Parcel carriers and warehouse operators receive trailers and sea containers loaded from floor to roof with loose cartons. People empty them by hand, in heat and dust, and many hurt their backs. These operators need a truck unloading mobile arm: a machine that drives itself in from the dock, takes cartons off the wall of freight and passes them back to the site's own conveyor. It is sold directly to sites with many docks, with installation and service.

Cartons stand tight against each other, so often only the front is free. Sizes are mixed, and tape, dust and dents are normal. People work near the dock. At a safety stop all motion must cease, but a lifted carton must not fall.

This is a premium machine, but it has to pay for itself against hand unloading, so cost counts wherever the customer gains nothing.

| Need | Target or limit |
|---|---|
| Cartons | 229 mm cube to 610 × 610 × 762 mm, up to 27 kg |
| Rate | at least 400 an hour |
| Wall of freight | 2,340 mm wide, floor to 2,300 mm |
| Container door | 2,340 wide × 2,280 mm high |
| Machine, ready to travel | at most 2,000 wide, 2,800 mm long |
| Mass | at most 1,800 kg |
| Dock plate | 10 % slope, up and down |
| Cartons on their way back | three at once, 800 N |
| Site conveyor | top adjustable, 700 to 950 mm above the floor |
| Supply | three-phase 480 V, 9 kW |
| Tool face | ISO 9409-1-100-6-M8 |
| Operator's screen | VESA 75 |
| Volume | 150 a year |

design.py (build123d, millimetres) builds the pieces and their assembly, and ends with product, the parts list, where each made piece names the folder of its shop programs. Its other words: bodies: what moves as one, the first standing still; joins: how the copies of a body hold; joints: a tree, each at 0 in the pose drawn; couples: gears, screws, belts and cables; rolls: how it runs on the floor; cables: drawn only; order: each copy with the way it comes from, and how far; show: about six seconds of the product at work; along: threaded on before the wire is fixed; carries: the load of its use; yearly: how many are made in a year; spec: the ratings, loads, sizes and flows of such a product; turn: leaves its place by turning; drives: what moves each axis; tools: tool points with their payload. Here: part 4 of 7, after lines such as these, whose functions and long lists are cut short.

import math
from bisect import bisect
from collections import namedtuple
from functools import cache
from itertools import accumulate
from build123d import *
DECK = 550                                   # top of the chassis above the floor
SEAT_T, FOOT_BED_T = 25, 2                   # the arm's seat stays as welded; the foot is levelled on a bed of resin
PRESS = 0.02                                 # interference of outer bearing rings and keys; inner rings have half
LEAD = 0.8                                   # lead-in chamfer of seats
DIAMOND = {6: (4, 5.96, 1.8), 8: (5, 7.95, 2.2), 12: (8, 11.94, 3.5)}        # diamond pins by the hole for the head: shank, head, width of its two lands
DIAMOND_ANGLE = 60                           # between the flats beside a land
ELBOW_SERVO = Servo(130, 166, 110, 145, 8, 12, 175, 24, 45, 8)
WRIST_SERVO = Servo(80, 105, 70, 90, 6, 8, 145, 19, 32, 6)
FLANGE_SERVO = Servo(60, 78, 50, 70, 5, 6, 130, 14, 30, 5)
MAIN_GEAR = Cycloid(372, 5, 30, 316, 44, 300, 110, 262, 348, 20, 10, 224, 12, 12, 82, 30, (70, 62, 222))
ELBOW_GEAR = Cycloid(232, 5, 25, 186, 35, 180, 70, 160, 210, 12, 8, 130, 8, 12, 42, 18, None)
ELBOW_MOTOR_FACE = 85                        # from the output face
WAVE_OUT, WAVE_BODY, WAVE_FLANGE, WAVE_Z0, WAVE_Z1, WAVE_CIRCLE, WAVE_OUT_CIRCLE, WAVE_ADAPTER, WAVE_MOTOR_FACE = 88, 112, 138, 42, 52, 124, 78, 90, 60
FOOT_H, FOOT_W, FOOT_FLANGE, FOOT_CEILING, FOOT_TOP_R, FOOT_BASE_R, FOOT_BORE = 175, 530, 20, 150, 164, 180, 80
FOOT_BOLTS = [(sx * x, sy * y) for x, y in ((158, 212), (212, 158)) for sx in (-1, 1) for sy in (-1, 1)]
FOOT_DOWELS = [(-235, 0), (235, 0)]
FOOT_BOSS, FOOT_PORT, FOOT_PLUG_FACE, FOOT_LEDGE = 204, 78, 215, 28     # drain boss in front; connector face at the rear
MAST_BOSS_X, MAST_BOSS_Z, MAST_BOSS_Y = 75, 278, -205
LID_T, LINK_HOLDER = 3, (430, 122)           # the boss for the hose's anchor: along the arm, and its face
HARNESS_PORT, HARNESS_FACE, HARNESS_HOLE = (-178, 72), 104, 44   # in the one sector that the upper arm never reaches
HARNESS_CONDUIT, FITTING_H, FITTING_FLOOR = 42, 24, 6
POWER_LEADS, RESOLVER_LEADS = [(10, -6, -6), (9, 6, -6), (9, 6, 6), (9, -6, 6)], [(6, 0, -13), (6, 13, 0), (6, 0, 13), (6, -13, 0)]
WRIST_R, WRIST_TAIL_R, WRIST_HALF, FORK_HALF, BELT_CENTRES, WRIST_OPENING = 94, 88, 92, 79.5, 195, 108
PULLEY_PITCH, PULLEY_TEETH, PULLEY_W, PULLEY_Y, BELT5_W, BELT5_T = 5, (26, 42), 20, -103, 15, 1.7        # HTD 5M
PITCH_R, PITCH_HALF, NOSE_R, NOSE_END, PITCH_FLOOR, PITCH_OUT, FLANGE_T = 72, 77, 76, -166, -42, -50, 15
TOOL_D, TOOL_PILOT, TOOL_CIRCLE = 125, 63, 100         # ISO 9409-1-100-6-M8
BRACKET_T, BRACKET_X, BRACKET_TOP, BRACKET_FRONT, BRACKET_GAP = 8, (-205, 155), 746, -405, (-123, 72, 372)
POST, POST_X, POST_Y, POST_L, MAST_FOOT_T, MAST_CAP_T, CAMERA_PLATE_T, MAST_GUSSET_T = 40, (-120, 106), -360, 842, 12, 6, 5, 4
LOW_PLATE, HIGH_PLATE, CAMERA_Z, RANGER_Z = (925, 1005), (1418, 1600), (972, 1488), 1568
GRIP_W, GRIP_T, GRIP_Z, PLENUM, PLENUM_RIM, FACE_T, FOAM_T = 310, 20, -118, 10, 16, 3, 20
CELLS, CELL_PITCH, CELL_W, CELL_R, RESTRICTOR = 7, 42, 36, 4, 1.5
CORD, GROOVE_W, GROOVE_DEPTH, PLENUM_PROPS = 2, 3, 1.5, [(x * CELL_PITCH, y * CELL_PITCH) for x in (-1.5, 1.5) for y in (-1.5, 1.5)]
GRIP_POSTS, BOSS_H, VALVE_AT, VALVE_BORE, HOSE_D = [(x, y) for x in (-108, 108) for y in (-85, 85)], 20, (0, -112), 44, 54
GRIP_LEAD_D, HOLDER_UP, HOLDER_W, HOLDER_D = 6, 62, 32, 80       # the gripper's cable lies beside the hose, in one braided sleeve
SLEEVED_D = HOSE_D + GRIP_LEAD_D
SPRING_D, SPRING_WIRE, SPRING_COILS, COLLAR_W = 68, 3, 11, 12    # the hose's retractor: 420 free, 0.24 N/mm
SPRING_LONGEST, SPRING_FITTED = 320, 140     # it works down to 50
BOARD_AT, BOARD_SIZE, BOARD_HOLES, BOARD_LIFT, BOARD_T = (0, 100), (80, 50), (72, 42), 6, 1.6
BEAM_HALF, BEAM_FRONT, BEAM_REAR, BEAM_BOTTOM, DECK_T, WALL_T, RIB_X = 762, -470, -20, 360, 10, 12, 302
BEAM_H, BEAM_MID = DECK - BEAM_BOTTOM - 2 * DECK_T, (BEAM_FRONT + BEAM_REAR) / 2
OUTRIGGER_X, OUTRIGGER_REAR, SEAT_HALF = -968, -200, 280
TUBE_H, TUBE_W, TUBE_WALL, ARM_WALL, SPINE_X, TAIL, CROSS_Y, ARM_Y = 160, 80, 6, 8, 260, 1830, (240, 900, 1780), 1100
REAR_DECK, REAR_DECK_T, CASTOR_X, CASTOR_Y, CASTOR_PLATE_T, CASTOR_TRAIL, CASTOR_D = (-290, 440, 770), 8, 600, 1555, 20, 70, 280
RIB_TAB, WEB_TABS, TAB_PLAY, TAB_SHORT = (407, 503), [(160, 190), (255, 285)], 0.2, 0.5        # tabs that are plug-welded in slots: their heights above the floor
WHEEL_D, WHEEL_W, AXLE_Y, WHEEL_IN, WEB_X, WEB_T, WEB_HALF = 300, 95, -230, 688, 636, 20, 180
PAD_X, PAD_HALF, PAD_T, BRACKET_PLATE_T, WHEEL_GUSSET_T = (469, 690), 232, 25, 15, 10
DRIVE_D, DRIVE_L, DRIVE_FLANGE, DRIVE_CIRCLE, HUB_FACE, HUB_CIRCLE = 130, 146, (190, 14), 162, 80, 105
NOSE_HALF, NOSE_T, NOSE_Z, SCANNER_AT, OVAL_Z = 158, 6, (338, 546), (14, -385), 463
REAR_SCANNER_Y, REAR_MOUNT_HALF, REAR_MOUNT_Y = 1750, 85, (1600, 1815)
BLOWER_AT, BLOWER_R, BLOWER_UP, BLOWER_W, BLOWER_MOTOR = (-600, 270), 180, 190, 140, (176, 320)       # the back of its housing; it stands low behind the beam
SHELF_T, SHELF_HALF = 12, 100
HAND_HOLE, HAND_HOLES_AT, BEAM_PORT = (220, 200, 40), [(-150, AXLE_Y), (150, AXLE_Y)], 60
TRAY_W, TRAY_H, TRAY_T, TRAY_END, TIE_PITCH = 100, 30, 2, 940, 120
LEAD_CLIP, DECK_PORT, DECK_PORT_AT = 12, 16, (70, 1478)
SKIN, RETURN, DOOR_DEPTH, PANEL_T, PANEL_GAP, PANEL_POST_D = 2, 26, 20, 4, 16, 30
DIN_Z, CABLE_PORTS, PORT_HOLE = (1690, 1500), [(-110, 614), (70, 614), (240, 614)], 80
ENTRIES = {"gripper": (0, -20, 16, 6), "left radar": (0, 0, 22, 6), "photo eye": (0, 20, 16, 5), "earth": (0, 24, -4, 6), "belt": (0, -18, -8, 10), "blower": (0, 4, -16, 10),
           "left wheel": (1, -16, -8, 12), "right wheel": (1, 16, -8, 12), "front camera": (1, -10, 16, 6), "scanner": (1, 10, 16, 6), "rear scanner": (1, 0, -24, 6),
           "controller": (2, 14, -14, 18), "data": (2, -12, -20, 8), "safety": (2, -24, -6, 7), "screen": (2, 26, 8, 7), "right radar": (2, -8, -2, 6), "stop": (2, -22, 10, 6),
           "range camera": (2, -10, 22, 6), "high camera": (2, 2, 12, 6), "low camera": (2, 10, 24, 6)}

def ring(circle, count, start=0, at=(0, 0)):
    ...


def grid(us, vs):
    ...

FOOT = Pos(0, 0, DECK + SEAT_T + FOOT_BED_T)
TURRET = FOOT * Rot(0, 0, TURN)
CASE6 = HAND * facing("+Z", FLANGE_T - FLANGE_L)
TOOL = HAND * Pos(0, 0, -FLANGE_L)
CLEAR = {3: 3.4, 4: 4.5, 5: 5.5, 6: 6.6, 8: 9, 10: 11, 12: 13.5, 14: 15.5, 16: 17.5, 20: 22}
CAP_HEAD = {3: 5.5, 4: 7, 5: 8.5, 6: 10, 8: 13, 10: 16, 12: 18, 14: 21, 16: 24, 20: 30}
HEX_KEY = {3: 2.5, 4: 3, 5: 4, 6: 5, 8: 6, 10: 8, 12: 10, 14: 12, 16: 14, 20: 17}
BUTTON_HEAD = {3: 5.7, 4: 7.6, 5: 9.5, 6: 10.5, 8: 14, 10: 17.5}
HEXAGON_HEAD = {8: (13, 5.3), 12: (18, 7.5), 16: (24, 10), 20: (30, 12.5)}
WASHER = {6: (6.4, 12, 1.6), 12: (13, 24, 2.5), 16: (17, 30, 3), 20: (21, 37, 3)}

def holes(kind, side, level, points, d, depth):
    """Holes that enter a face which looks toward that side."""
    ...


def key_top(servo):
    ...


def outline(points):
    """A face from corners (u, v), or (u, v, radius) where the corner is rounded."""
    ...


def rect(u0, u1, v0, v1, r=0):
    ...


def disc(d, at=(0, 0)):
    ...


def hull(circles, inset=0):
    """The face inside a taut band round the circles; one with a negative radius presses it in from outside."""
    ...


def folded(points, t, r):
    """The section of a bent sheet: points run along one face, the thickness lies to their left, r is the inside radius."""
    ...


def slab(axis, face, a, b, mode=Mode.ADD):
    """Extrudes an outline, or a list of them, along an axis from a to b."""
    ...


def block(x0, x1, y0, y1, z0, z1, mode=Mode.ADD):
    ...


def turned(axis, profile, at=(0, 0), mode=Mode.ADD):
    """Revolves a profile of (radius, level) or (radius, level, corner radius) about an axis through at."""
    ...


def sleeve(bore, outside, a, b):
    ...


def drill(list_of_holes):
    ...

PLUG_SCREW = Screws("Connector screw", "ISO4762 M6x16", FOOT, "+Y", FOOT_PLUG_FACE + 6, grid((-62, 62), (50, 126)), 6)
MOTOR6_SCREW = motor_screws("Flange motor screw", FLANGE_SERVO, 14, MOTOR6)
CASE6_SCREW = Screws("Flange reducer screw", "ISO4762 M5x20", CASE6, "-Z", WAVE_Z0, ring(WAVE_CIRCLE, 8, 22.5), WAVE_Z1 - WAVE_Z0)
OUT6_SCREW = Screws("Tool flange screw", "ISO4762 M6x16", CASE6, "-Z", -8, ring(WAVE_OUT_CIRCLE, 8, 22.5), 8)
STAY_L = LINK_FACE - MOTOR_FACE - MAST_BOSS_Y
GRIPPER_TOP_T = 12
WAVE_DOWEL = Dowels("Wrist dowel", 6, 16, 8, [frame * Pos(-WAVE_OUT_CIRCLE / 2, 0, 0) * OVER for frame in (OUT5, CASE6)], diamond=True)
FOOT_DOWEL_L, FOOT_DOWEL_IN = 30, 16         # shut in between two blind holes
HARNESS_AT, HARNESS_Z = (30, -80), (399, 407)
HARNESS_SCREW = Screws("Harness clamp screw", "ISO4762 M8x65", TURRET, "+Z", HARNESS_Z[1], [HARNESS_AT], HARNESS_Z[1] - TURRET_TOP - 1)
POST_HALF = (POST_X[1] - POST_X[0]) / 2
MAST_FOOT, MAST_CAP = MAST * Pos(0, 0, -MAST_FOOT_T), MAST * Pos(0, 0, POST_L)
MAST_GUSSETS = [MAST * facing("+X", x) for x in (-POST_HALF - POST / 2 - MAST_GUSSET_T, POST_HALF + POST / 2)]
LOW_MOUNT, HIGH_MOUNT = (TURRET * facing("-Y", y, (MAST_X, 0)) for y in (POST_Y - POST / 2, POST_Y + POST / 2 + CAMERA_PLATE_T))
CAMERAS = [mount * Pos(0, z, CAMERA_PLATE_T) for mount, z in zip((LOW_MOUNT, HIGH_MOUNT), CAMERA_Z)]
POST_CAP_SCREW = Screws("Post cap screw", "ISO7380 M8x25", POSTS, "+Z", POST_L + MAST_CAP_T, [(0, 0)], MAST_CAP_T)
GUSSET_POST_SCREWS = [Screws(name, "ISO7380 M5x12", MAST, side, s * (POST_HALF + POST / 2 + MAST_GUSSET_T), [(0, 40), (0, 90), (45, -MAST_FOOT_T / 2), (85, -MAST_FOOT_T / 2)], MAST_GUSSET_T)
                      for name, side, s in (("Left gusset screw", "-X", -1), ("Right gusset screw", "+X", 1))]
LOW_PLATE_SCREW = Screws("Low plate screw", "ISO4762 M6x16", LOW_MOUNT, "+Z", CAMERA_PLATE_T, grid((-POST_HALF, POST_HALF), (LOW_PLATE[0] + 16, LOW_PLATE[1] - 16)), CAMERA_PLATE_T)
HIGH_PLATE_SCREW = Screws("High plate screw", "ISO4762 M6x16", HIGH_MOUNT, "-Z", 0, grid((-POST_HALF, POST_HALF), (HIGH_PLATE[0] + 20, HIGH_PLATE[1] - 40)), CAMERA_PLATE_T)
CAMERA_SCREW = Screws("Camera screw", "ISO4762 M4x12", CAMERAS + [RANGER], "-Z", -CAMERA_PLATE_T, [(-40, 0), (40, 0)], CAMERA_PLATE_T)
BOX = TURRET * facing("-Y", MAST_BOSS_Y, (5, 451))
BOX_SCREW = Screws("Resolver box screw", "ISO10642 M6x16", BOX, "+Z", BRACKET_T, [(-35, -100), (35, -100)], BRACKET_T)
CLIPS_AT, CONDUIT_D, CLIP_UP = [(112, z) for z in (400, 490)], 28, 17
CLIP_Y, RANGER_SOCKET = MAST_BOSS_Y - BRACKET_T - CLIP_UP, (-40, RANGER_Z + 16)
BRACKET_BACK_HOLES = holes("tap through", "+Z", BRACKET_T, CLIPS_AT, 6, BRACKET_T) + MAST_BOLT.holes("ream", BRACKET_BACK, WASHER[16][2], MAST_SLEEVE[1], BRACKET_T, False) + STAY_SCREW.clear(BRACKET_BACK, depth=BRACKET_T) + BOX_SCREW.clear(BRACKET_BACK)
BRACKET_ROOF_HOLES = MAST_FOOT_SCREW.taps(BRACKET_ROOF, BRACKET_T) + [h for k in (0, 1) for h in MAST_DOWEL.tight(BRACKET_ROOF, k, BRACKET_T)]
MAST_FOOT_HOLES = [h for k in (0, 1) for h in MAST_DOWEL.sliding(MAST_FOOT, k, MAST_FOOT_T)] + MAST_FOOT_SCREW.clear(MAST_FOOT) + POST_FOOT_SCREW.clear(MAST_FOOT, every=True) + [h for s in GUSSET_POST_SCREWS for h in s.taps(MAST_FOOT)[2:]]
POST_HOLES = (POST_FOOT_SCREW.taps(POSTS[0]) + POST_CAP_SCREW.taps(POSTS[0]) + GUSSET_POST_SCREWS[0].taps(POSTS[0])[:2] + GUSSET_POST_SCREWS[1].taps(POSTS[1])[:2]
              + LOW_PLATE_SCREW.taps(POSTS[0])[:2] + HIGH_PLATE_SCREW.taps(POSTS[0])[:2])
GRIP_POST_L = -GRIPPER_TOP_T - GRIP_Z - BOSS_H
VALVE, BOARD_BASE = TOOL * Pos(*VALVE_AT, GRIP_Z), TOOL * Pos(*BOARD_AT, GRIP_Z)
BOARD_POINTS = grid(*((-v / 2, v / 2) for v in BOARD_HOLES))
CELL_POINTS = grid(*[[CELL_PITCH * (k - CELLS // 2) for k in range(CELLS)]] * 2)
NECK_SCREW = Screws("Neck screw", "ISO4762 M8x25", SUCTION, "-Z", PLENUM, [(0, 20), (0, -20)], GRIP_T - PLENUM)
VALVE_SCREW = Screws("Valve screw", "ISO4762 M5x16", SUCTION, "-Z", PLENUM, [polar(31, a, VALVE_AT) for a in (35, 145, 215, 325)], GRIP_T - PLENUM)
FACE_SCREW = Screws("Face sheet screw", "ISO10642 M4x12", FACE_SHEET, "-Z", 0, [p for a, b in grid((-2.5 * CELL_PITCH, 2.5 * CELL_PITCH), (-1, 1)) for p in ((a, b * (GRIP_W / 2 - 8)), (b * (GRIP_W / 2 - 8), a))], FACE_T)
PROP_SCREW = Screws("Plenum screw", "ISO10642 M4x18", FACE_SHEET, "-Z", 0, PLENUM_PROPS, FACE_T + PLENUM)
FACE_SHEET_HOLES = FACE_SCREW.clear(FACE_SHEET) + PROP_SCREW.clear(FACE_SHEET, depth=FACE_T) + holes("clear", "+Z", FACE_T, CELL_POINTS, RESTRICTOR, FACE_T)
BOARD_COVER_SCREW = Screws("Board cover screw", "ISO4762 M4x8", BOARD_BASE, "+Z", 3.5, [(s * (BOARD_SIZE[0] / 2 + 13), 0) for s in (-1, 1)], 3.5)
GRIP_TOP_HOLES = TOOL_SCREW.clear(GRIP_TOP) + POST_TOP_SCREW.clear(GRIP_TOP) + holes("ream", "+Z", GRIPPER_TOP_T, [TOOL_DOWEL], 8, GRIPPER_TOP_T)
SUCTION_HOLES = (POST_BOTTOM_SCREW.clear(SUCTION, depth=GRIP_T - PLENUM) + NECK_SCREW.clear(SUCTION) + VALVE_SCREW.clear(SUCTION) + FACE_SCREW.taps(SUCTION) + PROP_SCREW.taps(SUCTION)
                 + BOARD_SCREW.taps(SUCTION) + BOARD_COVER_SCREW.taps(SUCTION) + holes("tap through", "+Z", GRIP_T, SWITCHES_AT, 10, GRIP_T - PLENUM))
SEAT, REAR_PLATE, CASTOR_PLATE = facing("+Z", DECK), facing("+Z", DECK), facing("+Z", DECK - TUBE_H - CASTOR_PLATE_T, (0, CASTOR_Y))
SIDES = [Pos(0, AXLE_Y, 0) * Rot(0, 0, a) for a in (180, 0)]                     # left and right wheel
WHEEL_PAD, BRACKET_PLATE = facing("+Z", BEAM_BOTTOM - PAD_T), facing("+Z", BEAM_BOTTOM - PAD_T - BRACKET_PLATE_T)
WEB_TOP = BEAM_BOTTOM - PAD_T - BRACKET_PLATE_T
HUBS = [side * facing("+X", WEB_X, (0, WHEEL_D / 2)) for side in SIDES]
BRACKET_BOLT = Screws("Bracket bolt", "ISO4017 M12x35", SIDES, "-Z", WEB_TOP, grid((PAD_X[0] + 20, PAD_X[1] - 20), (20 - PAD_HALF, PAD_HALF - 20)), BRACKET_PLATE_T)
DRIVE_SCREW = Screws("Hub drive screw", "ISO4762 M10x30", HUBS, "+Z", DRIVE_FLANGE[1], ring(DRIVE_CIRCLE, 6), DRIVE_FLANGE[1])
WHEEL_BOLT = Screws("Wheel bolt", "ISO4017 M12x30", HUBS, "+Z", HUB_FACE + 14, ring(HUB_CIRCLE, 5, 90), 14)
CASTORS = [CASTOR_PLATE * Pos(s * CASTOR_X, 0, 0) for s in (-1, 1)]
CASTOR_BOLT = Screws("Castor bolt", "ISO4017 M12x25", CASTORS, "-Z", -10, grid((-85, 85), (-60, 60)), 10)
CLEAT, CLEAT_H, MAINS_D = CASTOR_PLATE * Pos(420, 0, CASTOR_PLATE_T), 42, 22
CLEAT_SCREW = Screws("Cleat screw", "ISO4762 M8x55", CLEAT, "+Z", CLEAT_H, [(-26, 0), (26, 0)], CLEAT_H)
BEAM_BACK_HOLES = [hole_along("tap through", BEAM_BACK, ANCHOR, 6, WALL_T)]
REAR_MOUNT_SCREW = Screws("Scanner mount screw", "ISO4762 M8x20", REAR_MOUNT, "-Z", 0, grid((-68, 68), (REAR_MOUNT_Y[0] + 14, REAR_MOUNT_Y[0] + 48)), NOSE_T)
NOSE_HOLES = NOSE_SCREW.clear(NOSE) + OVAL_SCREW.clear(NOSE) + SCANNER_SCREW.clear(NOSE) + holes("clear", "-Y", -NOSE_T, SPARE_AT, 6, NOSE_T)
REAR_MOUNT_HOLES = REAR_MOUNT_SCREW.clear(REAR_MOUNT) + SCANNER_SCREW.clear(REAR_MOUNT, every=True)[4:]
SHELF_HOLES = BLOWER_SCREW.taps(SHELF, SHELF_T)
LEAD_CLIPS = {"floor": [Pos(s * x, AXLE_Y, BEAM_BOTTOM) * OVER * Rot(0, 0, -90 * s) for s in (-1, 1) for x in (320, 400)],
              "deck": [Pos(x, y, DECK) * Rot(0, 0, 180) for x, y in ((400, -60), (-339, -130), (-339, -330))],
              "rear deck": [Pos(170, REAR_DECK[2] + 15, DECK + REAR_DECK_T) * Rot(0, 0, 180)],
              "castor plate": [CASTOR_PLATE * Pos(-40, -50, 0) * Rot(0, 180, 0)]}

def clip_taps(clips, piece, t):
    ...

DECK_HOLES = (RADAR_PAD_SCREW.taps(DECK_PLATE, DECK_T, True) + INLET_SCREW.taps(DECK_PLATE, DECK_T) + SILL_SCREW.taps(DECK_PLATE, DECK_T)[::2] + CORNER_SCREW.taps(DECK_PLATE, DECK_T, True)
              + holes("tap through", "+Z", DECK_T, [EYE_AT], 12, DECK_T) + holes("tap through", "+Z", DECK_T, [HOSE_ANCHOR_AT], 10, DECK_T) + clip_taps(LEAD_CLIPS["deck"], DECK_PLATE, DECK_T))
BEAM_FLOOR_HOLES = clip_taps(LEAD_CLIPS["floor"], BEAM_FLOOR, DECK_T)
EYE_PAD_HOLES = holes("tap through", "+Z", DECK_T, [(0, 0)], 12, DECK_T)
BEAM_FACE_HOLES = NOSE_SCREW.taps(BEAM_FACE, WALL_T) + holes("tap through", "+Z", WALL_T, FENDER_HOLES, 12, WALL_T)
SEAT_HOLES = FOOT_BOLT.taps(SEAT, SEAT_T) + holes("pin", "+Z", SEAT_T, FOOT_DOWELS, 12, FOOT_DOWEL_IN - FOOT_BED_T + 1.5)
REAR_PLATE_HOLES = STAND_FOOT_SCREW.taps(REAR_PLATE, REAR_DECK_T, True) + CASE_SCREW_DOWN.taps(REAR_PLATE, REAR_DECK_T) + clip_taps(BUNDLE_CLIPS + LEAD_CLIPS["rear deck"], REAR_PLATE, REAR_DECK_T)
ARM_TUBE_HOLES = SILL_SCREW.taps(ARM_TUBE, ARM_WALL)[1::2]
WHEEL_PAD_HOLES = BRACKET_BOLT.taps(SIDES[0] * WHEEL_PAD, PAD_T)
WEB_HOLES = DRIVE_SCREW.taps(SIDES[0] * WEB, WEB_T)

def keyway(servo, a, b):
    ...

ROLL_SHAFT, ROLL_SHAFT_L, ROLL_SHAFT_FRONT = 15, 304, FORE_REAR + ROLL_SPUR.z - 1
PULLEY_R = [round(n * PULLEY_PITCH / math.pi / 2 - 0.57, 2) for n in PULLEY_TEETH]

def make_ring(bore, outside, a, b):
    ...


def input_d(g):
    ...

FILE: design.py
def make_elbow_input():
    """Its bore is blind, and the lip seal runs on its outside, so that no grease reaches the motor."""
    floor = ELBOW_MOTOR_FACE - ELBOW_SERVO.reach - 2
    with BuildPart() as p:
        slab("Z", disc(input_d(ELBOW_GEAR)), 0.34 * ELBOW_GEAR.length, ELBOW_MOTOR_FACE - 4)
        slab("Z", disc(ELBOW_SERVO.shaft), floor, ELBOW_MOTOR_FACE, Mode.SUBTRACT)
        keyway(ELBOW_SERVO, floor, ELBOW_MOTOR_FACE)
    return p.part


@cache
def make_wave_case(with_adapter):
    out, body_r = WAVE_OUT / 2 + 0.2, WAVE_BODY / 2 - 0.02
    rear = [(WAVE_ADAPTER / 2, WAVE_Z1), (WAVE_ADAPTER / 2, WAVE_MOTOR_FACE), (FLANGE_SERVO.pilot / 2, WAVE_MOTOR_FACE), (FLANGE_SERVO.pilot / 2, 56), (12.1, 56)] if with_adapter else [(12.1, WAVE_Z1)]
    with BuildPart() as p:
        turned("Z", [(out, 2), (body_r - LEAD, 2), (body_r, 2 + LEAD), (body_r, WAVE_Z0), (WAVE_FLANGE / 2 - 0.02, WAVE_Z0), (WAVE_FLANGE / 2 - 0.02, WAVE_Z1 - LEAD), (WAVE_FLANGE / 2 - LEAD, WAVE_Z1), *rear,
                     (12.1, 44), (42, 44), (42, 39), (40.1, 39), (40.1, 28), (out, 28), (out, 14), (52, 14), (52, 5), (out, 5)])
        drill(CASE6_SCREW.clear(CASE6) + (MOTOR6_SCREW.taps(CASE6) if with_adapter else []))
    return p.part


@cache
def make_flexspline():
    r = WAVE_OUT / 2 - 0.02
    with BuildPart() as p:
        turned("Z", [(0, 0), (r - 0.5, 0), (r, 0.5), (r, 16), (40, 16), (40, 38), (39.2, 38), (39.2, 17), (0, 17)])
        drill(OUT6_SCREW.taps(CASE6) + WAVE_DOWEL.sliding(CASE6, 1))
    return p.part


@cache
def make_wave_generator(with_shaft):
    s = FLANGE_SERVO
    with BuildPart() as p:
        turned("Z", [(0, 27), (39.1, 27), (39.1, 38), (12, 38), (12, WAVE_Z1 + 1), (0, WAVE_Z1 + 1)])
        if with_shaft:
            end = PITCH_OUT - PULLEY_Y + PULLEY_W + 1
            turned("Z", [(0, WAVE_Z1), (s.shaft / 2, WAVE_Z1), (s.shaft / 2, end - 0.6), (s.shaft / 2 - 0.6, end), (0, end)])
            block(0, key_top(s), -s.key / 2, s.key / 2, WAVE_Z1 + 3, end - 2)
        else:
            slab("Z", disc(s.shaft), 28, WAVE_MOTOR_FACE, Mode.SUBTRACT)
            keyway(s, 28, WAVE_MOTOR_FACE)
    return p.part


def make_wrist_belt():
    """Its teeth are left off."""
    with BuildPart() as p:
        wheels = [(0, 0, PULLEY_R[1]), (BELT_CENTRES, 0, PULLEY_R[0])]
        slab("Y", hull(wheels, -BELT5_T) - hull(wheels), PULLEY_Y - (PULLEY_W - BELT5_W) / 2, PULLEY_Y - (PULLEY_W + BELT5_W) / 2)
    return p.part


def make_coupling():
    with BuildPart() as p:
        turned("Z", [(ROLL_SHAFT / 2, 0), (17, 0), (17, 18), (14, 18), (14, 38), (17, 38), (17, 56), (WRIST_SERVO.shaft / 2, 56), (WRIST_SERVO.shaft / 2, 30), (ROLL_SHAFT / 2, 30)])
        keyway(WRIST_SERVO, 30, 56)
    return p.part


@cache
def make_screw(standard):
    kind, size = standard.split(" M")
    d, length = map(int, size.split("x"))
    r, key = d / 2, HEX_KEY[d]
    with BuildPart() as p:
        tip = [(0, -length), (r - 0.1 * min(d, 6), -length), (r, 0.1 * min(d, 6) - length)]
        if kind == "ISO4762":
            top = d
            turned("Z", tip + [(r, 0), (CAP_HEAD[d] / 2, 0), (CAP_HEAD[d] / 2, 0.9 * d), (CAP_HEAD[d] / 2 - 0.09 * d, d), (0, d)])
        elif kind == "ISO7380":
            top, key, head = 0.55 * d, 0.62 * d, BUTTON_HEAD[d] / 2
            turned("Z", tip + [(r, 0), (head, 0), (head, 0.08 * d), (0.9 * head, 0.22 * d), (0.42 * head, top), (0, top)])
        elif kind == "ISO10642":
            top, key = 0, 0.62 * d
            turned("Z", tip + [(r, -0.62 * d), (1.12 * d, 0), (0, 0)])
        elif kind == "ISO4026":
            top, key = 0, d / 2
            turned("Z", tip + [(r, 0), (0, 0)])
        else:
            flats, top = HEXAGON_HEAD[d]
            turned("Z", tip + [(r, 0), (0, 0)])
            slab("Z", outline(ring(flats / math.cos(math.pi / 6), 6)), 0, top)
        if kind != "ISO4017":
            slab("Z", outline(ring(key / math.cos(math.pi / 6), 6)), top - (0.55 if kind == "ISO4762" else 0.36) * d, top, Mode.SUBTRACT)
    return p.part


def washers(screws):
    bore, outside, t = WASHER[screws.d]
    return [seat * Pos(0, 0, -t) * make_ring(bore, outside, 0, t) for seat in screws.seats]


@cache
def make_dowel(d, length):
    with BuildPart() as p:
        turned("Z", [(0, 0), (0.4 * d, 0), (d / 2, 0.1 * d), (d / 2, length - 0.1 * d), (0.4 * d, length), (0, length)])
    return p.part


@cache
def make_diamond_pin(d, length, deep):
    """Its head bears on two lands, on y, and has room along x."""
    (shank, head, land), step, slope = DIAMOND[d], length - deep, math.tan(math.radians(DIAMOND_ANGLE / 2))
    r, waist = (shank + PRESS) / 2, land / 2 + slope * math.sqrt(head ** 2 - land ** 2) / 2
    with BuildPart() as p:
        turned("Z", [(0, 0), (0.4 * d, 0), (head / 2, 0.1 * d), (head / 2, step), (r, step), (r, length - 0.1 * shank), (0.4 * shank, length), (0, length)])
        slab("Z", disc(2 * d) - outline([(waist, 0), (0, waist / slope), (-waist, 0), (0, -waist / slope)]), 0, step, Mode.SUBTRACT)
    return p.part


@cache
def make_nut(d, flats, h):
    with BuildPart() as p:
        slab("Z", outline(ring(flats / math.cos(math.pi / 6), 6)) - disc(d), 0, h)
    return p.part


@cache
def make_lock_nut():
    """ISO 7040 M5."""
    with BuildPart() as p:
        add(make_nut(5, 8, 4.7))
        turned("Z", [(2.5, 4.7), (3.75, 4.7), (3.2, 6.2), (2.5, 6.2)])
    return p.part


@cache
def make_grommet(bore, hole, t):
    with BuildPart() as p:
        turned("Z", [(bore / 2, -t - 2), (hole / 2 + 1.5, -t - 2), (hole / 2 + 1.5, -t), (hole / 2, -t), (hole / 2, 0), (hole / 2 + 5, 0), (hole / 2 + 4, 4), (bore / 2, 4)])
    return p.part


def make_sword_pin():
    """Flattened toward the round pin, so that it only clocks the foot. Its collar lies between seat and foot, in the bed."""
    with BuildPart() as p:
        add(make_dowel(12, FOOT_DOWEL_L))
        slab("Z", disc(12 + PRESS), 2, FOOT_DOWEL_IN)
        slab("Z", disc(16), FOOT_DOWEL_IN - FOOT_BED_T, FOOT_DOWEL_IN - 0.5)
        slab("Z", [rect(4, 7, -7, 7), rect(-7, -4, -7, 7)], FOOT_DOWEL_IN, FOOT_DOWEL_L, Mode.SUBTRACT)
    return p.part


@cache
def make_oil_plug(breather=False):
    """M18 x 1.5; it seals in its taper thread, which is drawn parallel"""
    with BuildPart() as p:
        turned("Z", [(0, -10.5), (8.4, -10.5), (9, -9.9), (9, 0), (11.5, 0), (11.5, 5.5), (0, 5.5)])
        if breather:
            slab("Z", outline(ring(22, 6)), 5.5, 12)
            turned("Z", [(0, 12), (5, 12), (5, 15), (9, 15), (9, 22, 2), (0, 22)])
        else:
            slab("Z", outline(ring(8 / math.cos(math.pi / 6), 6)), -2, 5.5, Mode.SUBTRACT)
    return p.part


@cache
def make_grease_nipple():
    """DIN 71412 A, M6."""
    with BuildPart() as p:
        turned("Z", [(0, -5.5), (3, -5.5), (3, 3), (2.2, 5.5), (3.25, 7.5), (2, 10), (0, 10)])
        slab("Z", outline(ring(7 / math.cos(math.pi / 6), 6)), 0, 3)
    return p.part


def conduit_fitting(shank):
    """Split, so that it goes round the harness after the plugs have passed the hole. It takes the conduit's end, and grips each lead in a hole of its own."""
    r = HARNESS_CONDUIT / 2
    with BuildPart() as p:
        turned("Z", [(0, shank[0][1]), *shank, (HARNESS_HOLE / 2 + 5, 0), (HARNESS_HOLE / 2 + 5, 4), (r + 4, 6), (r + 4, FITTING_H), (r, FITTING_H), (r, FITTING_FLOOR), (0, FITTING_FLOOR)])
        slab("Z", [disc(d, at) for d, *at in POWER_LEADS + RESOLVER_LEADS], shank[0][1], FITTING_FLOOR, Mode.SUBTRACT)
    return p.part


def make_elbow_grommet():
    r = HARNESS_HOLE / 2
    return conduit_fitting([(r + 1.5, -LID_T - 2), (r + 1.5, -LID_T), (r, -LID_T), (r, 0)])


def make_harness_bush():
    r = HARNESS_HOLE / 2
    return conduit_fitting([(r - 1, -12), (r + 0.02, -10), (r + 0.02, 0)])


@cache
def make_edge_guard(w, h, r, t):
    """A channel that is pressed on round a laser-cut opening."""
    edge = lambda out: rect(-w / 2 - out, w / 2 + out, -h / 2 - out, h / 2 + out, r + out)
    with BuildPart() as p:
        slab("Z", edge(8) - edge(-3), -2, t + 2)
        slab("Z", edge(10) - edge(0), 0, t, Mode.SUBTRACT)
    return p.part


def make_cable_entry(k):
    """A split rubber insert that seals and grips each cable."""
    with BuildPart() as p:
        add(make_grommet(2, PORT_HOLE, SKIN))
        slab("Z", disc(4), -SKIN - 2, 4)
        slab("Z", [disc(d, (x, z)) for entry, x, z, d in ENTRIES.values() if entry == k], -SKIN - 2, 4, Mode.SUBTRACT)
    return p.part


def make_mains_gland():
    """M40 x 1.5."""
    with BuildPart() as p:
        turned("Z", sleeve(MAINS_D + 0.2, 40, -10, 0))
        slab("Z", outline(ring(50, 6)) - disc(MAINS_D + 0.2), 0, 20)
    return p.part


def make_cable_cleat():
    """Takes the pull of the trailing cable into the chassis; its two halves are drawn in one."""
    with BuildPart() as p:
        slab("Y", rect(-38, 38, 0, CLEAT_H, 4) - disc(MAINS_D, (0, CLEAT_H / 2)), -30, 30)
        drill(CLEAT_SCREW.clear(CLEAT))
    return p.part


def make_harness_clamp():
    """Holds the harness where it leaves axis 1, so that it twists in the tube and not at the plugs; its rubber lining is left off."""
    with BuildPart() as p:
        slab("Z", hull([(0, 0, 36), (*HARNESS_AT, 10)]) - disc(MAIN_GEAR.tube[1]), *HARNESS_Z)
        slab("Z", disc(20, HARNESS_AT), HARNESS_Z[1] - HARNESS_SCREW.grip, HARNESS_Z[0])
        drill(HARNESS_SCREW.clear(TURRET))
    return p.part


@cache
def make_cable_clip(bore, up):
    with BuildPart() as p:
        turned("Y", sleeve(bore, bore + 4, -6, 6), (0, up))
        turned("Z", [(0, -7), (3, -7), (3, 0), (5, 0), (5, up - bore / 2 - 0.5), (0, up - bore / 2 - 0.5)])
    return p.part


@cache
def make_hose_holder(play):
    """With play, the sleeved hose and cable slide through it; without, its two screws clamp them."""
    with BuildPart() as p:
        bore, half = (SLEEVED_D + play) / 2, HOLDER_W / 2
        turned("X", [(bore, -half, 1), (HOLDER_D / 2, -half), (HOLDER_D / 2, half), (bore, half, 1)], (0, HOLDER_UP))
        if not play:
            slab("Z", [disc(12, (0, s * (bore + 7))) for s in (-1, 1)], HOLDER_UP - 10, HOLDER_UP + 26)
        turned("Z", [(0, -13), (5, -13), (5, 0), (12, 0), (12, HOLDER_UP - HOLDER_D / 2 + 4), (0, HOLDER_UP - HOLDER_D / 2 + 4)])
    return p.part


def make_retractor_case():
    """A guide with a tube behind it, which keeps the spring off the cartons; its lip stops the collar."""
    outer, bore, start = HOLDER_D / 2, SLEEVED_D / 2 + 2, HOLDER_W / 2
    end = start + SPRING_LONGEST + COLLAR_W
    with BuildPart() as p:
        add(make_hose_holder(4))
        turned("X", [(outer - 2.5, start), (outer, start), (outer, end + 4), (bore, end + 4, 1), (bore, end), (outer - 2.5, end)], (0, HOLDER_UP))
    return p.part


def make_retractor_spring():
    """Lies round the hose, between the guide and a collar that is clamped on the hose; it draws back what the wrist has pulled out."""
    length = SPRING_FITTED - SPRING_WIRE
    path = Edge.make_helix(length / SPRING_COILS, length, SPRING_D / 2, center=(0, 0, SPRING_WIRE / 2))
    with BuildPart() as p:
        with BuildSketch(Plane(path @ 0, z_dir=path % 0)):
            Circle(SPRING_WIRE / 2)
        sweep(path=path, is_frenet=True)
    return p.part


def make_o_ring(bore, cord):
    with BuildPart() as p:
        Torus((bore + cord) / 2, cord / 2)
    return p.part


def make_foot_bed():
    """Spread on the welded seat."""
    sole = rect(-FOOT_W / 2, FOOT_W / 2, -FOOT_W / 2, FOOT_W / 2, 150) - disc(2 * FOOT_BASE_R - 28)
    return plate(sole - [disc(CLEAR[20], at) for at in FOOT_BOLTS] - [disc(17, at) for at in FOOT_DOWELS], FOOT_BED_T)


def make_foot_connector():
    """The plug plate on the foot, where the cables from the controller end."""
    with BuildPart() as p:
        slab("Y", rect(-74, 74, 38, 138, 8), FOOT_PLUG_FACE, FOOT_PLUG_FACE + 6)
        slab("Y", rect(-46, 46, 60, 116, 8), FOOT_PLUG_FACE + 6, FOOT_PLUG_FACE + 60)
        drill(PLUG_SCREW.clear(FOOT))
    return p.part


# ---------------------------------------------------------------- mast
def plate(face, t, list_of_holes=()):
    """A flat piece cut from sheet or plate."""
    with BuildPart() as p:
        slab("Z", face, 0, t)
        drill(list_of_holes)
    return p.part


def make_bracket_back():
    (x0, x1), (u0, u1, low) = BRACKET_X, BRACKET_GAP
    return plate(outline([(x0, 296, 10), (x0 + 60, 252, 10), (x1, 252, 14), (x1, BRACKET_TOP), (u1, BRACKET_TOP), (u1, low, 12), (u0 + 36, low, 8), (u0 + 36, low - 30, 8), (u0, low - 30, 8), (u0, BRACKET_TOP), (x0, BRACKET_TOP)]),
                 BRACKET_T, BRACKET_BACK_HOLES)


@cache
def make_bracket_gusset():
    back = MAST_BOSS_Y - BRACKET_T
    return plate(outline([(back, 300), (back, BRACKET_TOP), (BRACKET_FRONT + 10, BRACKET_TOP), (BRACKET_FRONT + 10, BRACKET_TOP - 14, 6), (back - 12, 300, 4)]), BRACKET_T)


def make_bracket_roof():
    return plate(rect(BRACKET_X[0] - 6, BRACKET_X[1] + 6, BRACKET_FRONT, MAST_BOSS_Y + 10, 8) - disc(CONDUIT_D + 2, (CLIPS_AT[0][0], CLIP_Y)), BRACKET_T, BRACKET_ROOF_HOLES)


def make_bracket_stay():
    """Steadies the bracket against the shoulder."""
    return make_ring(CLEAR[12] + 0.5, 30, 0, STAY_L)


POST_OUTLINE = rect(-POST / 2, POST / 2, -POST / 2, POST / 2, 7)
POST_VOIDS = [rect(*sorted((u * 6, u * 17)), *sorted((v * 6, v * 17)), 4) for u, v in grid((-1, 1), (-1, 1))]


@cache
def make_mast_post():
    with BuildPart() as p:
        slab("Z", POST_OUTLINE, 0, POST_L)
        slab("Z", POST_VOIDS, 0, POST_L, Mode.SUBTRACT)
        drill(POST_HOLES)
    return p.part


def make_mast_foot():
    return plate(rect(-POST_HALF - POST / 2, POST_HALF + POST / 2, -POST / 2 - 4, 100, 4), MAST_FOOT_T, MAST_FOOT_HOLES)


def make_mast_cap():
    return plate(rect(-POST_HALF - POST / 2, POST_HALF + POST / 2, -POST / 2, POST / 2, 7), MAST_CAP_T, POST_CAP_SCREW.clear(MAST_CAP, every=True))


@cache
def make_mast_gusset():
    return plate(outline([(-12, -MAST_FOOT_T, 2), (96, -MAST_FOOT_T, 2), (96, 4, 4), (12, 106, 4), (-12, 106, 4)]), MAST_GUSSET_T, GUSSET_POST_SCREWS[0].clear(MAST_GUSSETS[0]))


def make_low_camera_plate():
    return plate(rect(-POST_HALF - POST / 2, POST_HALF + POST / 2, *LOW_PLATE, 6), CAMERA_PLATE_T, LOW_PLATE_SCREW.clear(LOW_MOUNT) + CAMERA_SCREW.clear(LOW_MOUNT))


def make_high_camera_plate():
    return plate(rect(-POST_HALF - POST / 2, POST_HALF + POST / 2, *HIGH_PLATE, 6) - disc(16, RANGER_SOCKET), CAMERA_PLATE_T, HIGH_PLATE_SCREW.clear(HIGH_MOUNT) + CAMERA_SCREW.clear(HIGH_MOUNT, every=True)[2:])


@cache
def make_depth_camera():
    """Looks 25 degrees down from its wedge."""
    with BuildPart() as p:
        slab("X", outline([(-14, 0), (22, 0), (10, 30), (-14, 20)]), -52, 52)
        with Locations(Pos(0, 0, 22) * Rot(25, 0, 0)):
            add(Solid.extrude(rect(-87, 87, -17, 17, 12), (0, 0, 34)))
            add(Solid.extrude(Pos(0, 0, 33) * rect(-82, 82, -12, 12, 9), (0, 0, 2)), mode=Mode.SUBTRACT)
        drill(CAMERA_SCREW.taps(CAMERAS[0]))
    return p.part


def make_range_camera():
    with BuildPart() as p:
        slab("Z", rect(-86, 86, -20, 24, 8), 0, 52)
        slab("Z", [rect(x, x + 8, -54, -19) for x in range(-52, 52, 16)], 0, 44)                                                          # cooling fins
        slab("Z", [disc(24, (x, 2)) for x in (-62, 62)] + [rect(-34, 34, -8, 12, 4)], 50, 52, Mode.SUBTRACT)
        drill(CAMERA_SCREW.taps(CAMERAS[0]))
    return p.part


def make_resolver_box():
    with BuildPart() as p:
        slab("Z", rect(-65, 65, -61, 61, 8), -80, 5)
        slab("Z", rect(-62, 62, -58, 58, 6), -77, 2, Mode.SUBTRACT)
        slab("Z", rect(-50, 50, -115, -60, 3), -12, 0)
        slab("Z", [disc(8, at) for at in grid((-54, 54), (-50, 50))], 5, 7)                                                               # lid screws
        slab("X", [disc(24, (y, -40)) for y in (-30, 20)], -64, -84)                                                                      # sockets
        slab("X", [disc(17, (y, -40)) for y in (-30, 20)], -60, -84, Mode.SUBTRACT)
        drill(BOX_SCREW.taps(BOX, 12))
    return p.part


def make_resolver_board():
    with BuildPart() as p:
        slab("Z", rect(-54, 54, -50, 50, 3), -70, -68.4)
        slab("Z", [disc(6, at) for at in grid((-48, 48), (-44, 44))], -77, -70)
        slab("Z", [rect(x, x + 12, 26, 42) for x in range(-46, 46, 16)] + [rect(-14, 14, -24, 4)], -68.4, -60)
    return p.part


# ---------------------------------------------------------------- gripper
def make_gripper_top():
    return plate(outline([(-120, -97, 12), (-62, -97, 8), (-44, -68, 14), (44, -68, 14), (62, -97, 8), (120, -97, 12), (120, 97, 12), (-120, 97, 12)]) - disc(TOOL_PILOT + 0.3), GRIPPER_TOP_T, GRIP_TOP_HOLES)


NECK_PROFILE = [(0, GRIP_Z), (30, GRIP_Z), (30, -24), (38, -16), (38, -GRIPPER_TOP_T), (TOOL_PILOT / 2 - 0.03, -GRIPPER_TOP_T), (TOOL_PILOT / 2 - 0.03, 5 - LEAD), (TOOL_PILOT / 2 - 0.03 - LEAD, 5), (0, 5)]


def make_gripper_neck():
    with BuildPart() as p:
        turned("Z", NECK_PROFILE)
        drill(NECK_SCREW.taps(TOOL))
    return p.part

GRIP_POST_PROFILE = [(0, 0), (5.5, 0), (6, 0.5), (6, GRIP_POST_L - 0.5), (5.5, GRIP_POST_L), (0, GRIP_POST_L)]
GRIP_POST_HOLES = holes("tap", "+Z", GRIP_POST_L, [(0, 0)], 6, 15) + holes("tap", "-Z", 0, [(0, 0)], 6, 15)
POST_BOSS_PROFILE = [(3.3, 0), (9, 0), (9, BOSS_H - 2), (7, BOSS_H), (3.3, BOSS_H)]


@cache
def make_gripper_post():
    with BuildPart() as p:
        turned("Z", GRIP_POST_PROFILE)
        drill(GRIP_POST_HOLES)
    return p.part


@cache
def make_post_boss():
    with BuildPart() as p:
        turned("Z", POST_BOSS_PROFILE)
    return p.part


def grip_outline(inset=0, r=18):
    half = GRIP_W / 2 - inset
    return rect(-half, half, -half, half, r)


def cord_line(out=0):
    """The middle of the O-ring's groove, between the plenum and the face sheet's screws."""
    return grip_outline(PLENUM_RIM - GROOVE_W - out, 15 + out)


def make_plenum_seal():
    path = cord_line().outer_wire()
    with BuildPart() as p:
        with BuildSketch(Plane(path @ 0, z_dir=path % 0)):
            Circle(CORD / 2)
        sweep(path=path)
    return p.part


def make_suction_plate():
    with BuildPart() as p:
        slab("Z", grip_outline() - disc(VALVE_BORE, VALVE_AT), 0, GRIP_T)
        slab("Z", grip_outline(PLENUM_RIM, 12), 0, PLENUM, Mode.SUBTRACT)
        slab("Z", cord_line(GROOVE_W / 2) - cord_line(-GROOVE_W / 2), 0, GROOVE_DEPTH, Mode.SUBTRACT)
        drill(SUCTION_HOLES)
    return p.part


def make_face_sheet():
    """Each cell draws through a small hole, so that uncovered cells leak little."""
    return plate(grip_outline(), FACE_T, FACE_SHEET_HOLES)


FOAM_HOLES = holes("clear", "+Z", FOAM_T, [tuple(seat.position)[:2] for seat in FACE_SCREW.pattern + PROP_SCREW.pattern], 5, FOAM_T)


def make_foam_pad():
    """A key reaches the face sheet's screws through it, so that sheet and pad are changed together."""
    return plate(grip_outline(1) - [Pos(*at) * rect(-CELL_W / 2, CELL_W / 2, -CELL_W / 2, CELL_W / 2, CELL_R) for at in CELL_POINTS], FOAM_T, FOAM_HOLES)


SPIGOT = 50
CUFF = (SPIGOT - 0.1, 56, 0, 26)             # the hose's end, pushed over a spigot


def make_vacuum_valve():
    with BuildPart() as p:
        slab("Z", disc(78), 0, 12)
        slab("Z", rect(-30, 30, -30, 30, 3), 12, 60)
        turned("Z", [(0, 60), (SPIGOT / 2, 60), (SPIGOT / 2, 84), (SPIGOT / 2 - 1, 88), (0, 88)])
        block(30, 44, -10, 10, 28, 48)
        slab("X", rect(-16, 16, 22, 54, 4), 44, 82)                                                                                       # solenoid
        slab("Z", disc(VALVE_BORE), 0, 88, Mode.SUBTRACT)
        drill(VALVE_SCREW.taps(VALVE))
    return p.part


@cache
def make_hose_clamp():
    with BuildPart() as p:
        turned("Z", sleeve(CUFF[1], CUFF[1] + 4, 0, 12))
        slab("X", disc(10, (-CUFF[1] / 2 - 5, 6)), -46, 6)
    return p.part


@cache
def make_vacuum_switch():
    with BuildPart() as p:
        turned("Z", [(0, -9), (5, -9), (5, 0), (9, 0), (9, 8), (11, 10), (11, 48), (6, 52), (6, 66), (0, 66)])
    return p.part


def make_gripper_board():
    (w, h), r = BOARD_SIZE, 2
    return plate(rect(-w / 2, w / 2, -h / 2, h / 2, r) - [disc(3.2, at) for at in BOARD_POINTS], BOARD_T)


BOARD_COVER_H, BOARD_LEADS, WIRE_ROOM = 30, (-24, -8, 8, 24), 16
LAMPS_AT = [(x, -9) for x in (2, BOARD_LEADS[1], BOARD_LEADS[0])]


def make_board_cover():
    """The wires fan out to their plugs inside it; ties hold the cables' jackets under its ledge."""
    with BuildPart() as p:
        w, h = BOARD_SIZE[0] / 2 + 5, BOARD_SIZE[1] / 2 + 5
        front = h + WIRE_ROOM
        slab("Z", rect(-w, w, -h, front, 5), 0, BOARD_COVER_H)
        slab("Z", rect(-w - 15, w + 15, -9, 9, 5), 0, BOARD_COVER_SCREW.grip)
        slab("Z", rect(-34, 34, front - 4, front + 9, 2) - [rect(x + s * 4.5 - 1, x + s * 4.5 + 1, front + 2, front + 6) for x in BOARD_LEADS for s in (-1, 1)], 16.5, 19.5)
        slab("Z", rect(2.5 - w, w - 2.5, 2.5 - h, front - 2.5, 3), 0, BOARD_COVER_H - 2.5, Mode.SUBTRACT)
        slab("Y", [hull([(x, -4, 3.5), (x, 12.5, 3.5)]) for x in BOARD_LEADS], front - 4, front + 1, Mode.SUBTRACT)
        drill(BOARD_COVER_SCREW.clear(BOARD_BASE) + holes("clear", "+Z", BOARD_COVER_H, LAMPS_AT, 6, 3))
    return p.part


# ---------------------------------------------------------------- chassis
BEAM_Z = (BEAM_BOTTOM + DECK_T, DECK - DECK_T)


def make_beam_floor():
    w, h, r = HAND_HOLE
    return plate(rect(-BEAM_HALF, BEAM_HALF, BEAM_FRONT, BEAM_REAR, 4) - [Pos(*at) * rect(-w / 2, w / 2, -h / 2, h / 2, r) for at in HAND_HOLES_AT], DECK_T, BEAM_FLOOR_HOLES)


def make_deck():
    return plate(outline([(OUTRIGGER_X, BEAM_FRONT, 8), (BEAM_HALF, BEAM_FRONT, 4), (BEAM_HALF, BEAM_REAR, 4), (-BEAM_HALF, BEAM_REAR, 4), (-BEAM_HALF, OUTRIGGER_REAR, 20), (OUTRIGGER_X, OUTRIGGER_REAR, 8)]), DECK_T, DECK_HOLES)


def make_eye_pad():
    """Doubles the deck under the eye bolt."""
    return plate(disc(50), DECK_T, EYE_PAD_HOLES)


def tab_slot(x, t, low, high):
    return rect(x - t / 2 - TAB_PLAY, x + t / 2 + TAB_PLAY, low - TAB_PLAY, high + TAB_PLAY)


def make_beam_face():
    return plate(rect(-BEAM_HALF, BEAM_HALF, *BEAM_Z) - disc(30, (0, OVAL_Z)) - [tab_slot(s * RIB_X, WALL_T, *RIB_TAB) for s in (-1, 1)], WALL_T, BEAM_FACE_HOLES)


def make_beam_back():
    return plate(rect(-BEAM_HALF, BEAM_HALF, *BEAM_Z) - [disc(BEAM_PORT, (x, OVAL_Z)) for x in (-SPINE_X, 0, SPINE_X)], WALL_T, BEAM_BACK_HOLES)


WEB_L = BEAM_REAR - BEAM_FRONT - 2 * WALL_T


@cache
def make_beam_web():
    """Closes an end of the beam."""
    return plate(rect(-WEB_L / 2, WEB_L / 2, 0, BEAM_H), WALL_T)


@cache
def make_beam_rib():
    half, tip, (low, high) = WEB_L / 2, TAB_SHORT - WEB_L / 2 - WALL_T, (z - BEAM_Z[0] for z in RIB_TAB)
    return plate(outline([(-half, 0), (half, 0), (half, BEAM_H), (-half, BEAM_H), (-half, high), (tip, high), (tip, low), (-half, low)]), WALL_T)


def make_outrigger_gusset():
    top = DECK - DECK_T
    return plate(outline([(-BEAM_HALF, top), (OUTRIGGER_X + 34, top), (OUTRIGGER_X + 34, top - 6), (-BEAM_HALF - 6, 388), (-BEAM_HALF, 388)]), DECK_T)


def box_tube(axis, w, h, wall, length, list_of_holes=()):
    with BuildPart() as p:
        slab(axis, rect(-w / 2, w / 2, -h / 2, h / 2, 2 * wall) - rect(wall - w / 2, w / 2 - wall, wall - h / 2, h / 2 - wall, wall), 0, length)
        drill(list_of_holes)
    return p.part


CAP_DEPTH = 10
SPINE_L, CROSS_L, ARM_L = TAIL - BEAM_REAR, 2 * SPINE_X - TUBE_W, -SPINE_X - TUBE_W / 2 - OUTRIGGER_X


@cache
def make_tube_cap(w, h, wall):
    """An insert that is driven into a tube's end; its ribs are drawn squeezed into the bore."""
    with BuildPart() as p:
        slab("Z", rect(-w / 2, w / 2, -h / 2, h / 2, 2 * wall), 0, 4)
        slab("Z", rect(wall - w / 2 - 0.02, w / 2 - wall + 0.02, wall - h / 2 - 0.02, h / 2 - wall + 0.02, wall), -CAP_DEPTH, 0)
        for z in (-7, -3):
            slab("Z", rect(-w / 2, w / 2, -h / 2, h / 2) - rect(wall + 1.5 - w / 2, w / 2 - wall - 1.5, wall + 1.5 - h / 2, h / 2 - wall - 1.5, wall), z, z + 2, Mode.SUBTRACT)
        slab("Z", rect(wall + 3 - w / 2, w / 2 - wall - 3, wall + 3 - h / 2, h / 2 - wall - 3, 2), -CAP_DEPTH, 0, Mode.SUBTRACT)
    return p.part


@cache
def make_spine_tube():
    return box_tube("Y", TUBE_W, TUBE_H, TUBE_WALL, SPINE_L)


@cache
def make_cross_tube():
    return box_tube("X", TUBE_W, TUBE_H, TUBE_WALL, CROSS_L)


def make_outrigger_tube():
    return box_tube("X", TUBE_H, TUBE_W, ARM_WALL, ARM_L, ARM_TUBE_HOLES)


def seat_outline():
    a, b = SEAT_HALF, SEAT_HALF - 34
    return outline([(x, y, 10) for x, y in ((-b, -a), (b, -a), (a, -b), (a, b), (b, a), (-b, a), (-a, b), (-a, -b))])


def make_arm_seat():
    return plate(seat_outline(), SEAT_T, SEAT_HOLES)


def make_rear_deck():
    return plate(rect(*REAR_DECK, TAIL - 10, 20) - disc(DECK_PORT, DECK_PORT_AT), REAR_DECK_T, REAR_PLATE_HOLES)


def make_blower_shelf():
    """Welded under the left spine."""
    return plate(rect(BLOWER_AT[0] - 155, TUBE_W / 2 - TUBE_WALL - SPINE_X, -SHELF_HALF, SHELF_HALF, 12) - rect(BLOWER_AT[0] - 100, BLOWER_AT[0] + 100, -55, 55, 30), SHELF_T, SHELF_HOLES)


def make_cable_tray():
    """Carries the cables for the front beam under the cross tubes."""
    half = TRAY_W / 2 - TRAY_T
    with BuildPart() as p:
        slab("Y", folded([(half, TRAY_H), (half, TRAY_T), (-half, TRAY_T), (-half, TRAY_H)], TRAY_T, 2.5), BEAM_REAR, TRAY_END)
        slab("Z", [hull([(x, y - 6, 2.5), (x, y + 6, 2.5)]) for x, y in grid((-30, 30), range(60, TRAY_END, TIE_PITCH))], 0, TRAY_T, Mode.SUBTRACT)
    return p.part


def make_scanner_mount():
    """Hangs the rear scanner under the tail, behind the castors."""
    return plate(rect(-REAR_MOUNT_HALF, REAR_MOUNT_HALF, *REAR_MOUNT_Y, 10), NOSE_T, REAR_MOUNT_HOLES)


CASTOR_PLATE_HOLES = (CASTOR_BOLT.taps(CASTOR_PLATE, CASTOR_PLATE_T, True) + CLEAT_SCREW.taps(CASTOR_PLATE, CASTOR_PLATE_T) + REAR_MOUNT_SCREW.taps(CASTOR_PLATE, CASTOR_PLATE_T)
                      + clip_taps(LEAD_CLIPS["castor plate"], CASTOR_PLATE, CASTOR_PLATE_T))


def make_castor_plate():
    return plate(rect(-CASTOR_X - 110, CASTOR_X + 110, -110, 110, 12), CASTOR_PLATE_T, CASTOR_PLATE_HOLES)


@cache
def make_wheel_pad():
    return plate(rect(*PAD_X, -PAD_HALF, PAD_HALF, 8), PAD_T, WHEEL_PAD_HOLES)


@cache
def make_wheel_bracket_top():
    return plate(rect(*PAD_X, -PAD_HALF, PAD_HALF, 8), BRACKET_PLATE_T, BRACKET_BOLT.clear(SIDES[0] * BRACKET_PLATE))


@cache
def make_wheel_bracket_web():
    top = WEB_TOP - WHEEL_D / 2
    tip, tabs = WEB_HALF + WHEEL_GUSSET_T - TAB_SHORT, [(low - WHEEL_D / 2, high - WHEEL_D / 2) for low, high in WEB_TABS]
    side = [(56, -102, 60), (WEB_HALF, -20, 10), *[p for low, high in tabs for p in ((WEB_HALF, low), (tip, low), (tip, high), (WEB_HALF, high))], (WEB_HALF, top)]
    return plate(outline([(-u, *rest) for u, *rest in side[::-1]] + side) - disc(DRIVE_D + 0.4), WEB_T, WEB_HOLES)


@cache
def make_wheel_bracket_gusset():
    return plate(outline([(492, WEB_TOP), (WEB_X - WEB_T - 10, 140, 6), (WEB_X + 8, 140, 6), (672, WEB_TOP)]) - [tab_slot(WEB_X - WEB_T / 2, WEB_T, *tab) for tab in WEB_TABS], WHEEL_GUSSET_T)


@cache
def make_hub_drive():
    r, (flange, t) = DRIVE_D / 2, DRIVE_FLANGE
    with BuildPart() as p:
        turned("Z", [(0, -DRIVE_L), (r, -DRIVE_L, 6), (r, 20 - DRIVE_L), (r - 2, 20 - DRIVE_L), (r - 2, 24 - DRIVE_L), (r, 24 - DRIVE_L), (r, 0), (flange / 2, 0), (flange / 2, t), (64, t), (60, 59.5), (35.05, 59.5), (35.05, -10), (0, -10)])
        slab("Z", [disc(7, at) for at in ring(106, 8, 22.5)], -DRIVE_L - 4, -DRIVE_L)                                                     # the screws of its end cap
        drill(DRIVE_SCREW.clear(HUBS[0]))
    return p.part


@cache
def make_wheel_hub():
    with BuildPart() as p:
        turned("Z", [(0, -9.5), (35, -9.5), (35, 60), (68, 60), (68, HUB_FACE), (29.95, HUB_FACE), (29.95, HUB_FACE + 15), (29, HUB_FACE + 16), (0, HUB_FACE + 16)])
        drill(WHEEL_BOLT.taps(HUBS[0], HUB_FACE - 60))
    return p.part


WHEEL_Z, TREAD = (WHEEL_IN - WEB_X, WHEEL_IN - WEB_X + WHEEL_W), 22


@cache
def make_wheel_centre():
    (a, b), r, web = WHEEL_Z, WHEEL_D / 2 - TREAD, HUB_FACE + WHEEL_BOLT.grip
    with BuildPart() as p:
        turned("Z", [(30, HUB_FACE), (r - 14, HUB_FACE, 8), (r - 10, a), (r, a), (r, b), (r - 10, b), (r - 14, web, 8), (30, web)])
        slab("Z", [disc(30, at) for at in ring(176, 5, 54)], a, b, Mode.SUBTRACT)
        drill(WHEEL_BOLT.clear(HUBS[0]))
    return p.part


@cache
def make_tyre():
    with BuildPart() as p:
        turned("Z", [(WHEEL_D / 2 - TREAD, WHEEL_Z[0]), (WHEEL_D / 2, WHEEL_Z[0], 7), (WHEEL_D / 2, WHEEL_Z[1], 7), (WHEEL_D / 2 - TREAD, WHEEL_Z[1])])
    return p.part


@cache
def make_castor_top():
    with BuildPart() as p:
        slab("Z", rect(-105, 105, -80, 80, 14), -10, 0)
        turned("Z", [(0, -10), (62, -10), (62, -24), (20, -24), (20, -46.2), (30, -46.2), (30, -54), (0, -54)])
        drill(CASTOR_BOLT.clear(CASTORS[0]))
    return p.part


@cache
def make_castor_fork():
    axle = CASTOR_D / 2 - CASTOR_PLATE.position.Z
    with BuildPart() as p:
        turned("Z", sleeve(40.2, 124, -46, -24.1))
        for side in (-1, 1):
            slab("X", hull([(CASTOR_TRAIL, axle, 30), (28, -45, 12), (-28, -45, 12)]), side * 44, side * 54)
        slab("X", disc(25, (CASTOR_TRAIL, axle)), -60, 60)
    return p.part


@cache
def make_castor_wheel():
    r = CASTOR_D / 2
    with BuildPart() as p:
        turned("X", [(12.55, -43.8), (30, -43.8), (34, -8, 4), (r - 34, -8, 4), (r - 30, -38), (r, -38, 8), (r, 38, 8), (r - 30, 38), (r - 34, 8, 4), (34, 8, 4), (30, 43.8), (12.55, 43.8)])
    return p.part


def make_sensor_plate():
    with BuildPart() as p:
        slab("X", folded([(165, NOSE_Z[0] + NOSE_T), (0, NOSE_Z[0] + NOSE_T), (0, NOSE_Z[1])], NOSE_T, 8), -NOSE_HALF, NOSE_HALF)
        slab("Y", disc(24, (0, OVAL_Z)), -NOSE_T, 0, Mode.SUBTRACT)
        drill(NOSE_HOLES)
    return p.part


HOOD_TOP = 527


def make_hood_stud():
    with BuildPart() as p:
        turned("Z", [(0, 0), (3.75, 0), (3.75, 1), (3, 1), (3, 35), (0, 35)])
    return p.part


def make_camera_hood():
    half, top, reach = 104, HOOD_TOP, 104
    with BuildPart() as p:
        slab("Y", folded([(-half, top - 54), (-half, top), (half, top), (half, top - 54)], 3, 4), 0, -reach + 30)
        slab("Z", outline([(12 - half, 30 - reach), (half - 12, 30 - reach), (48, -reach, 80), (-48, -reach, 80)]), top, top + 3)
    return p.part
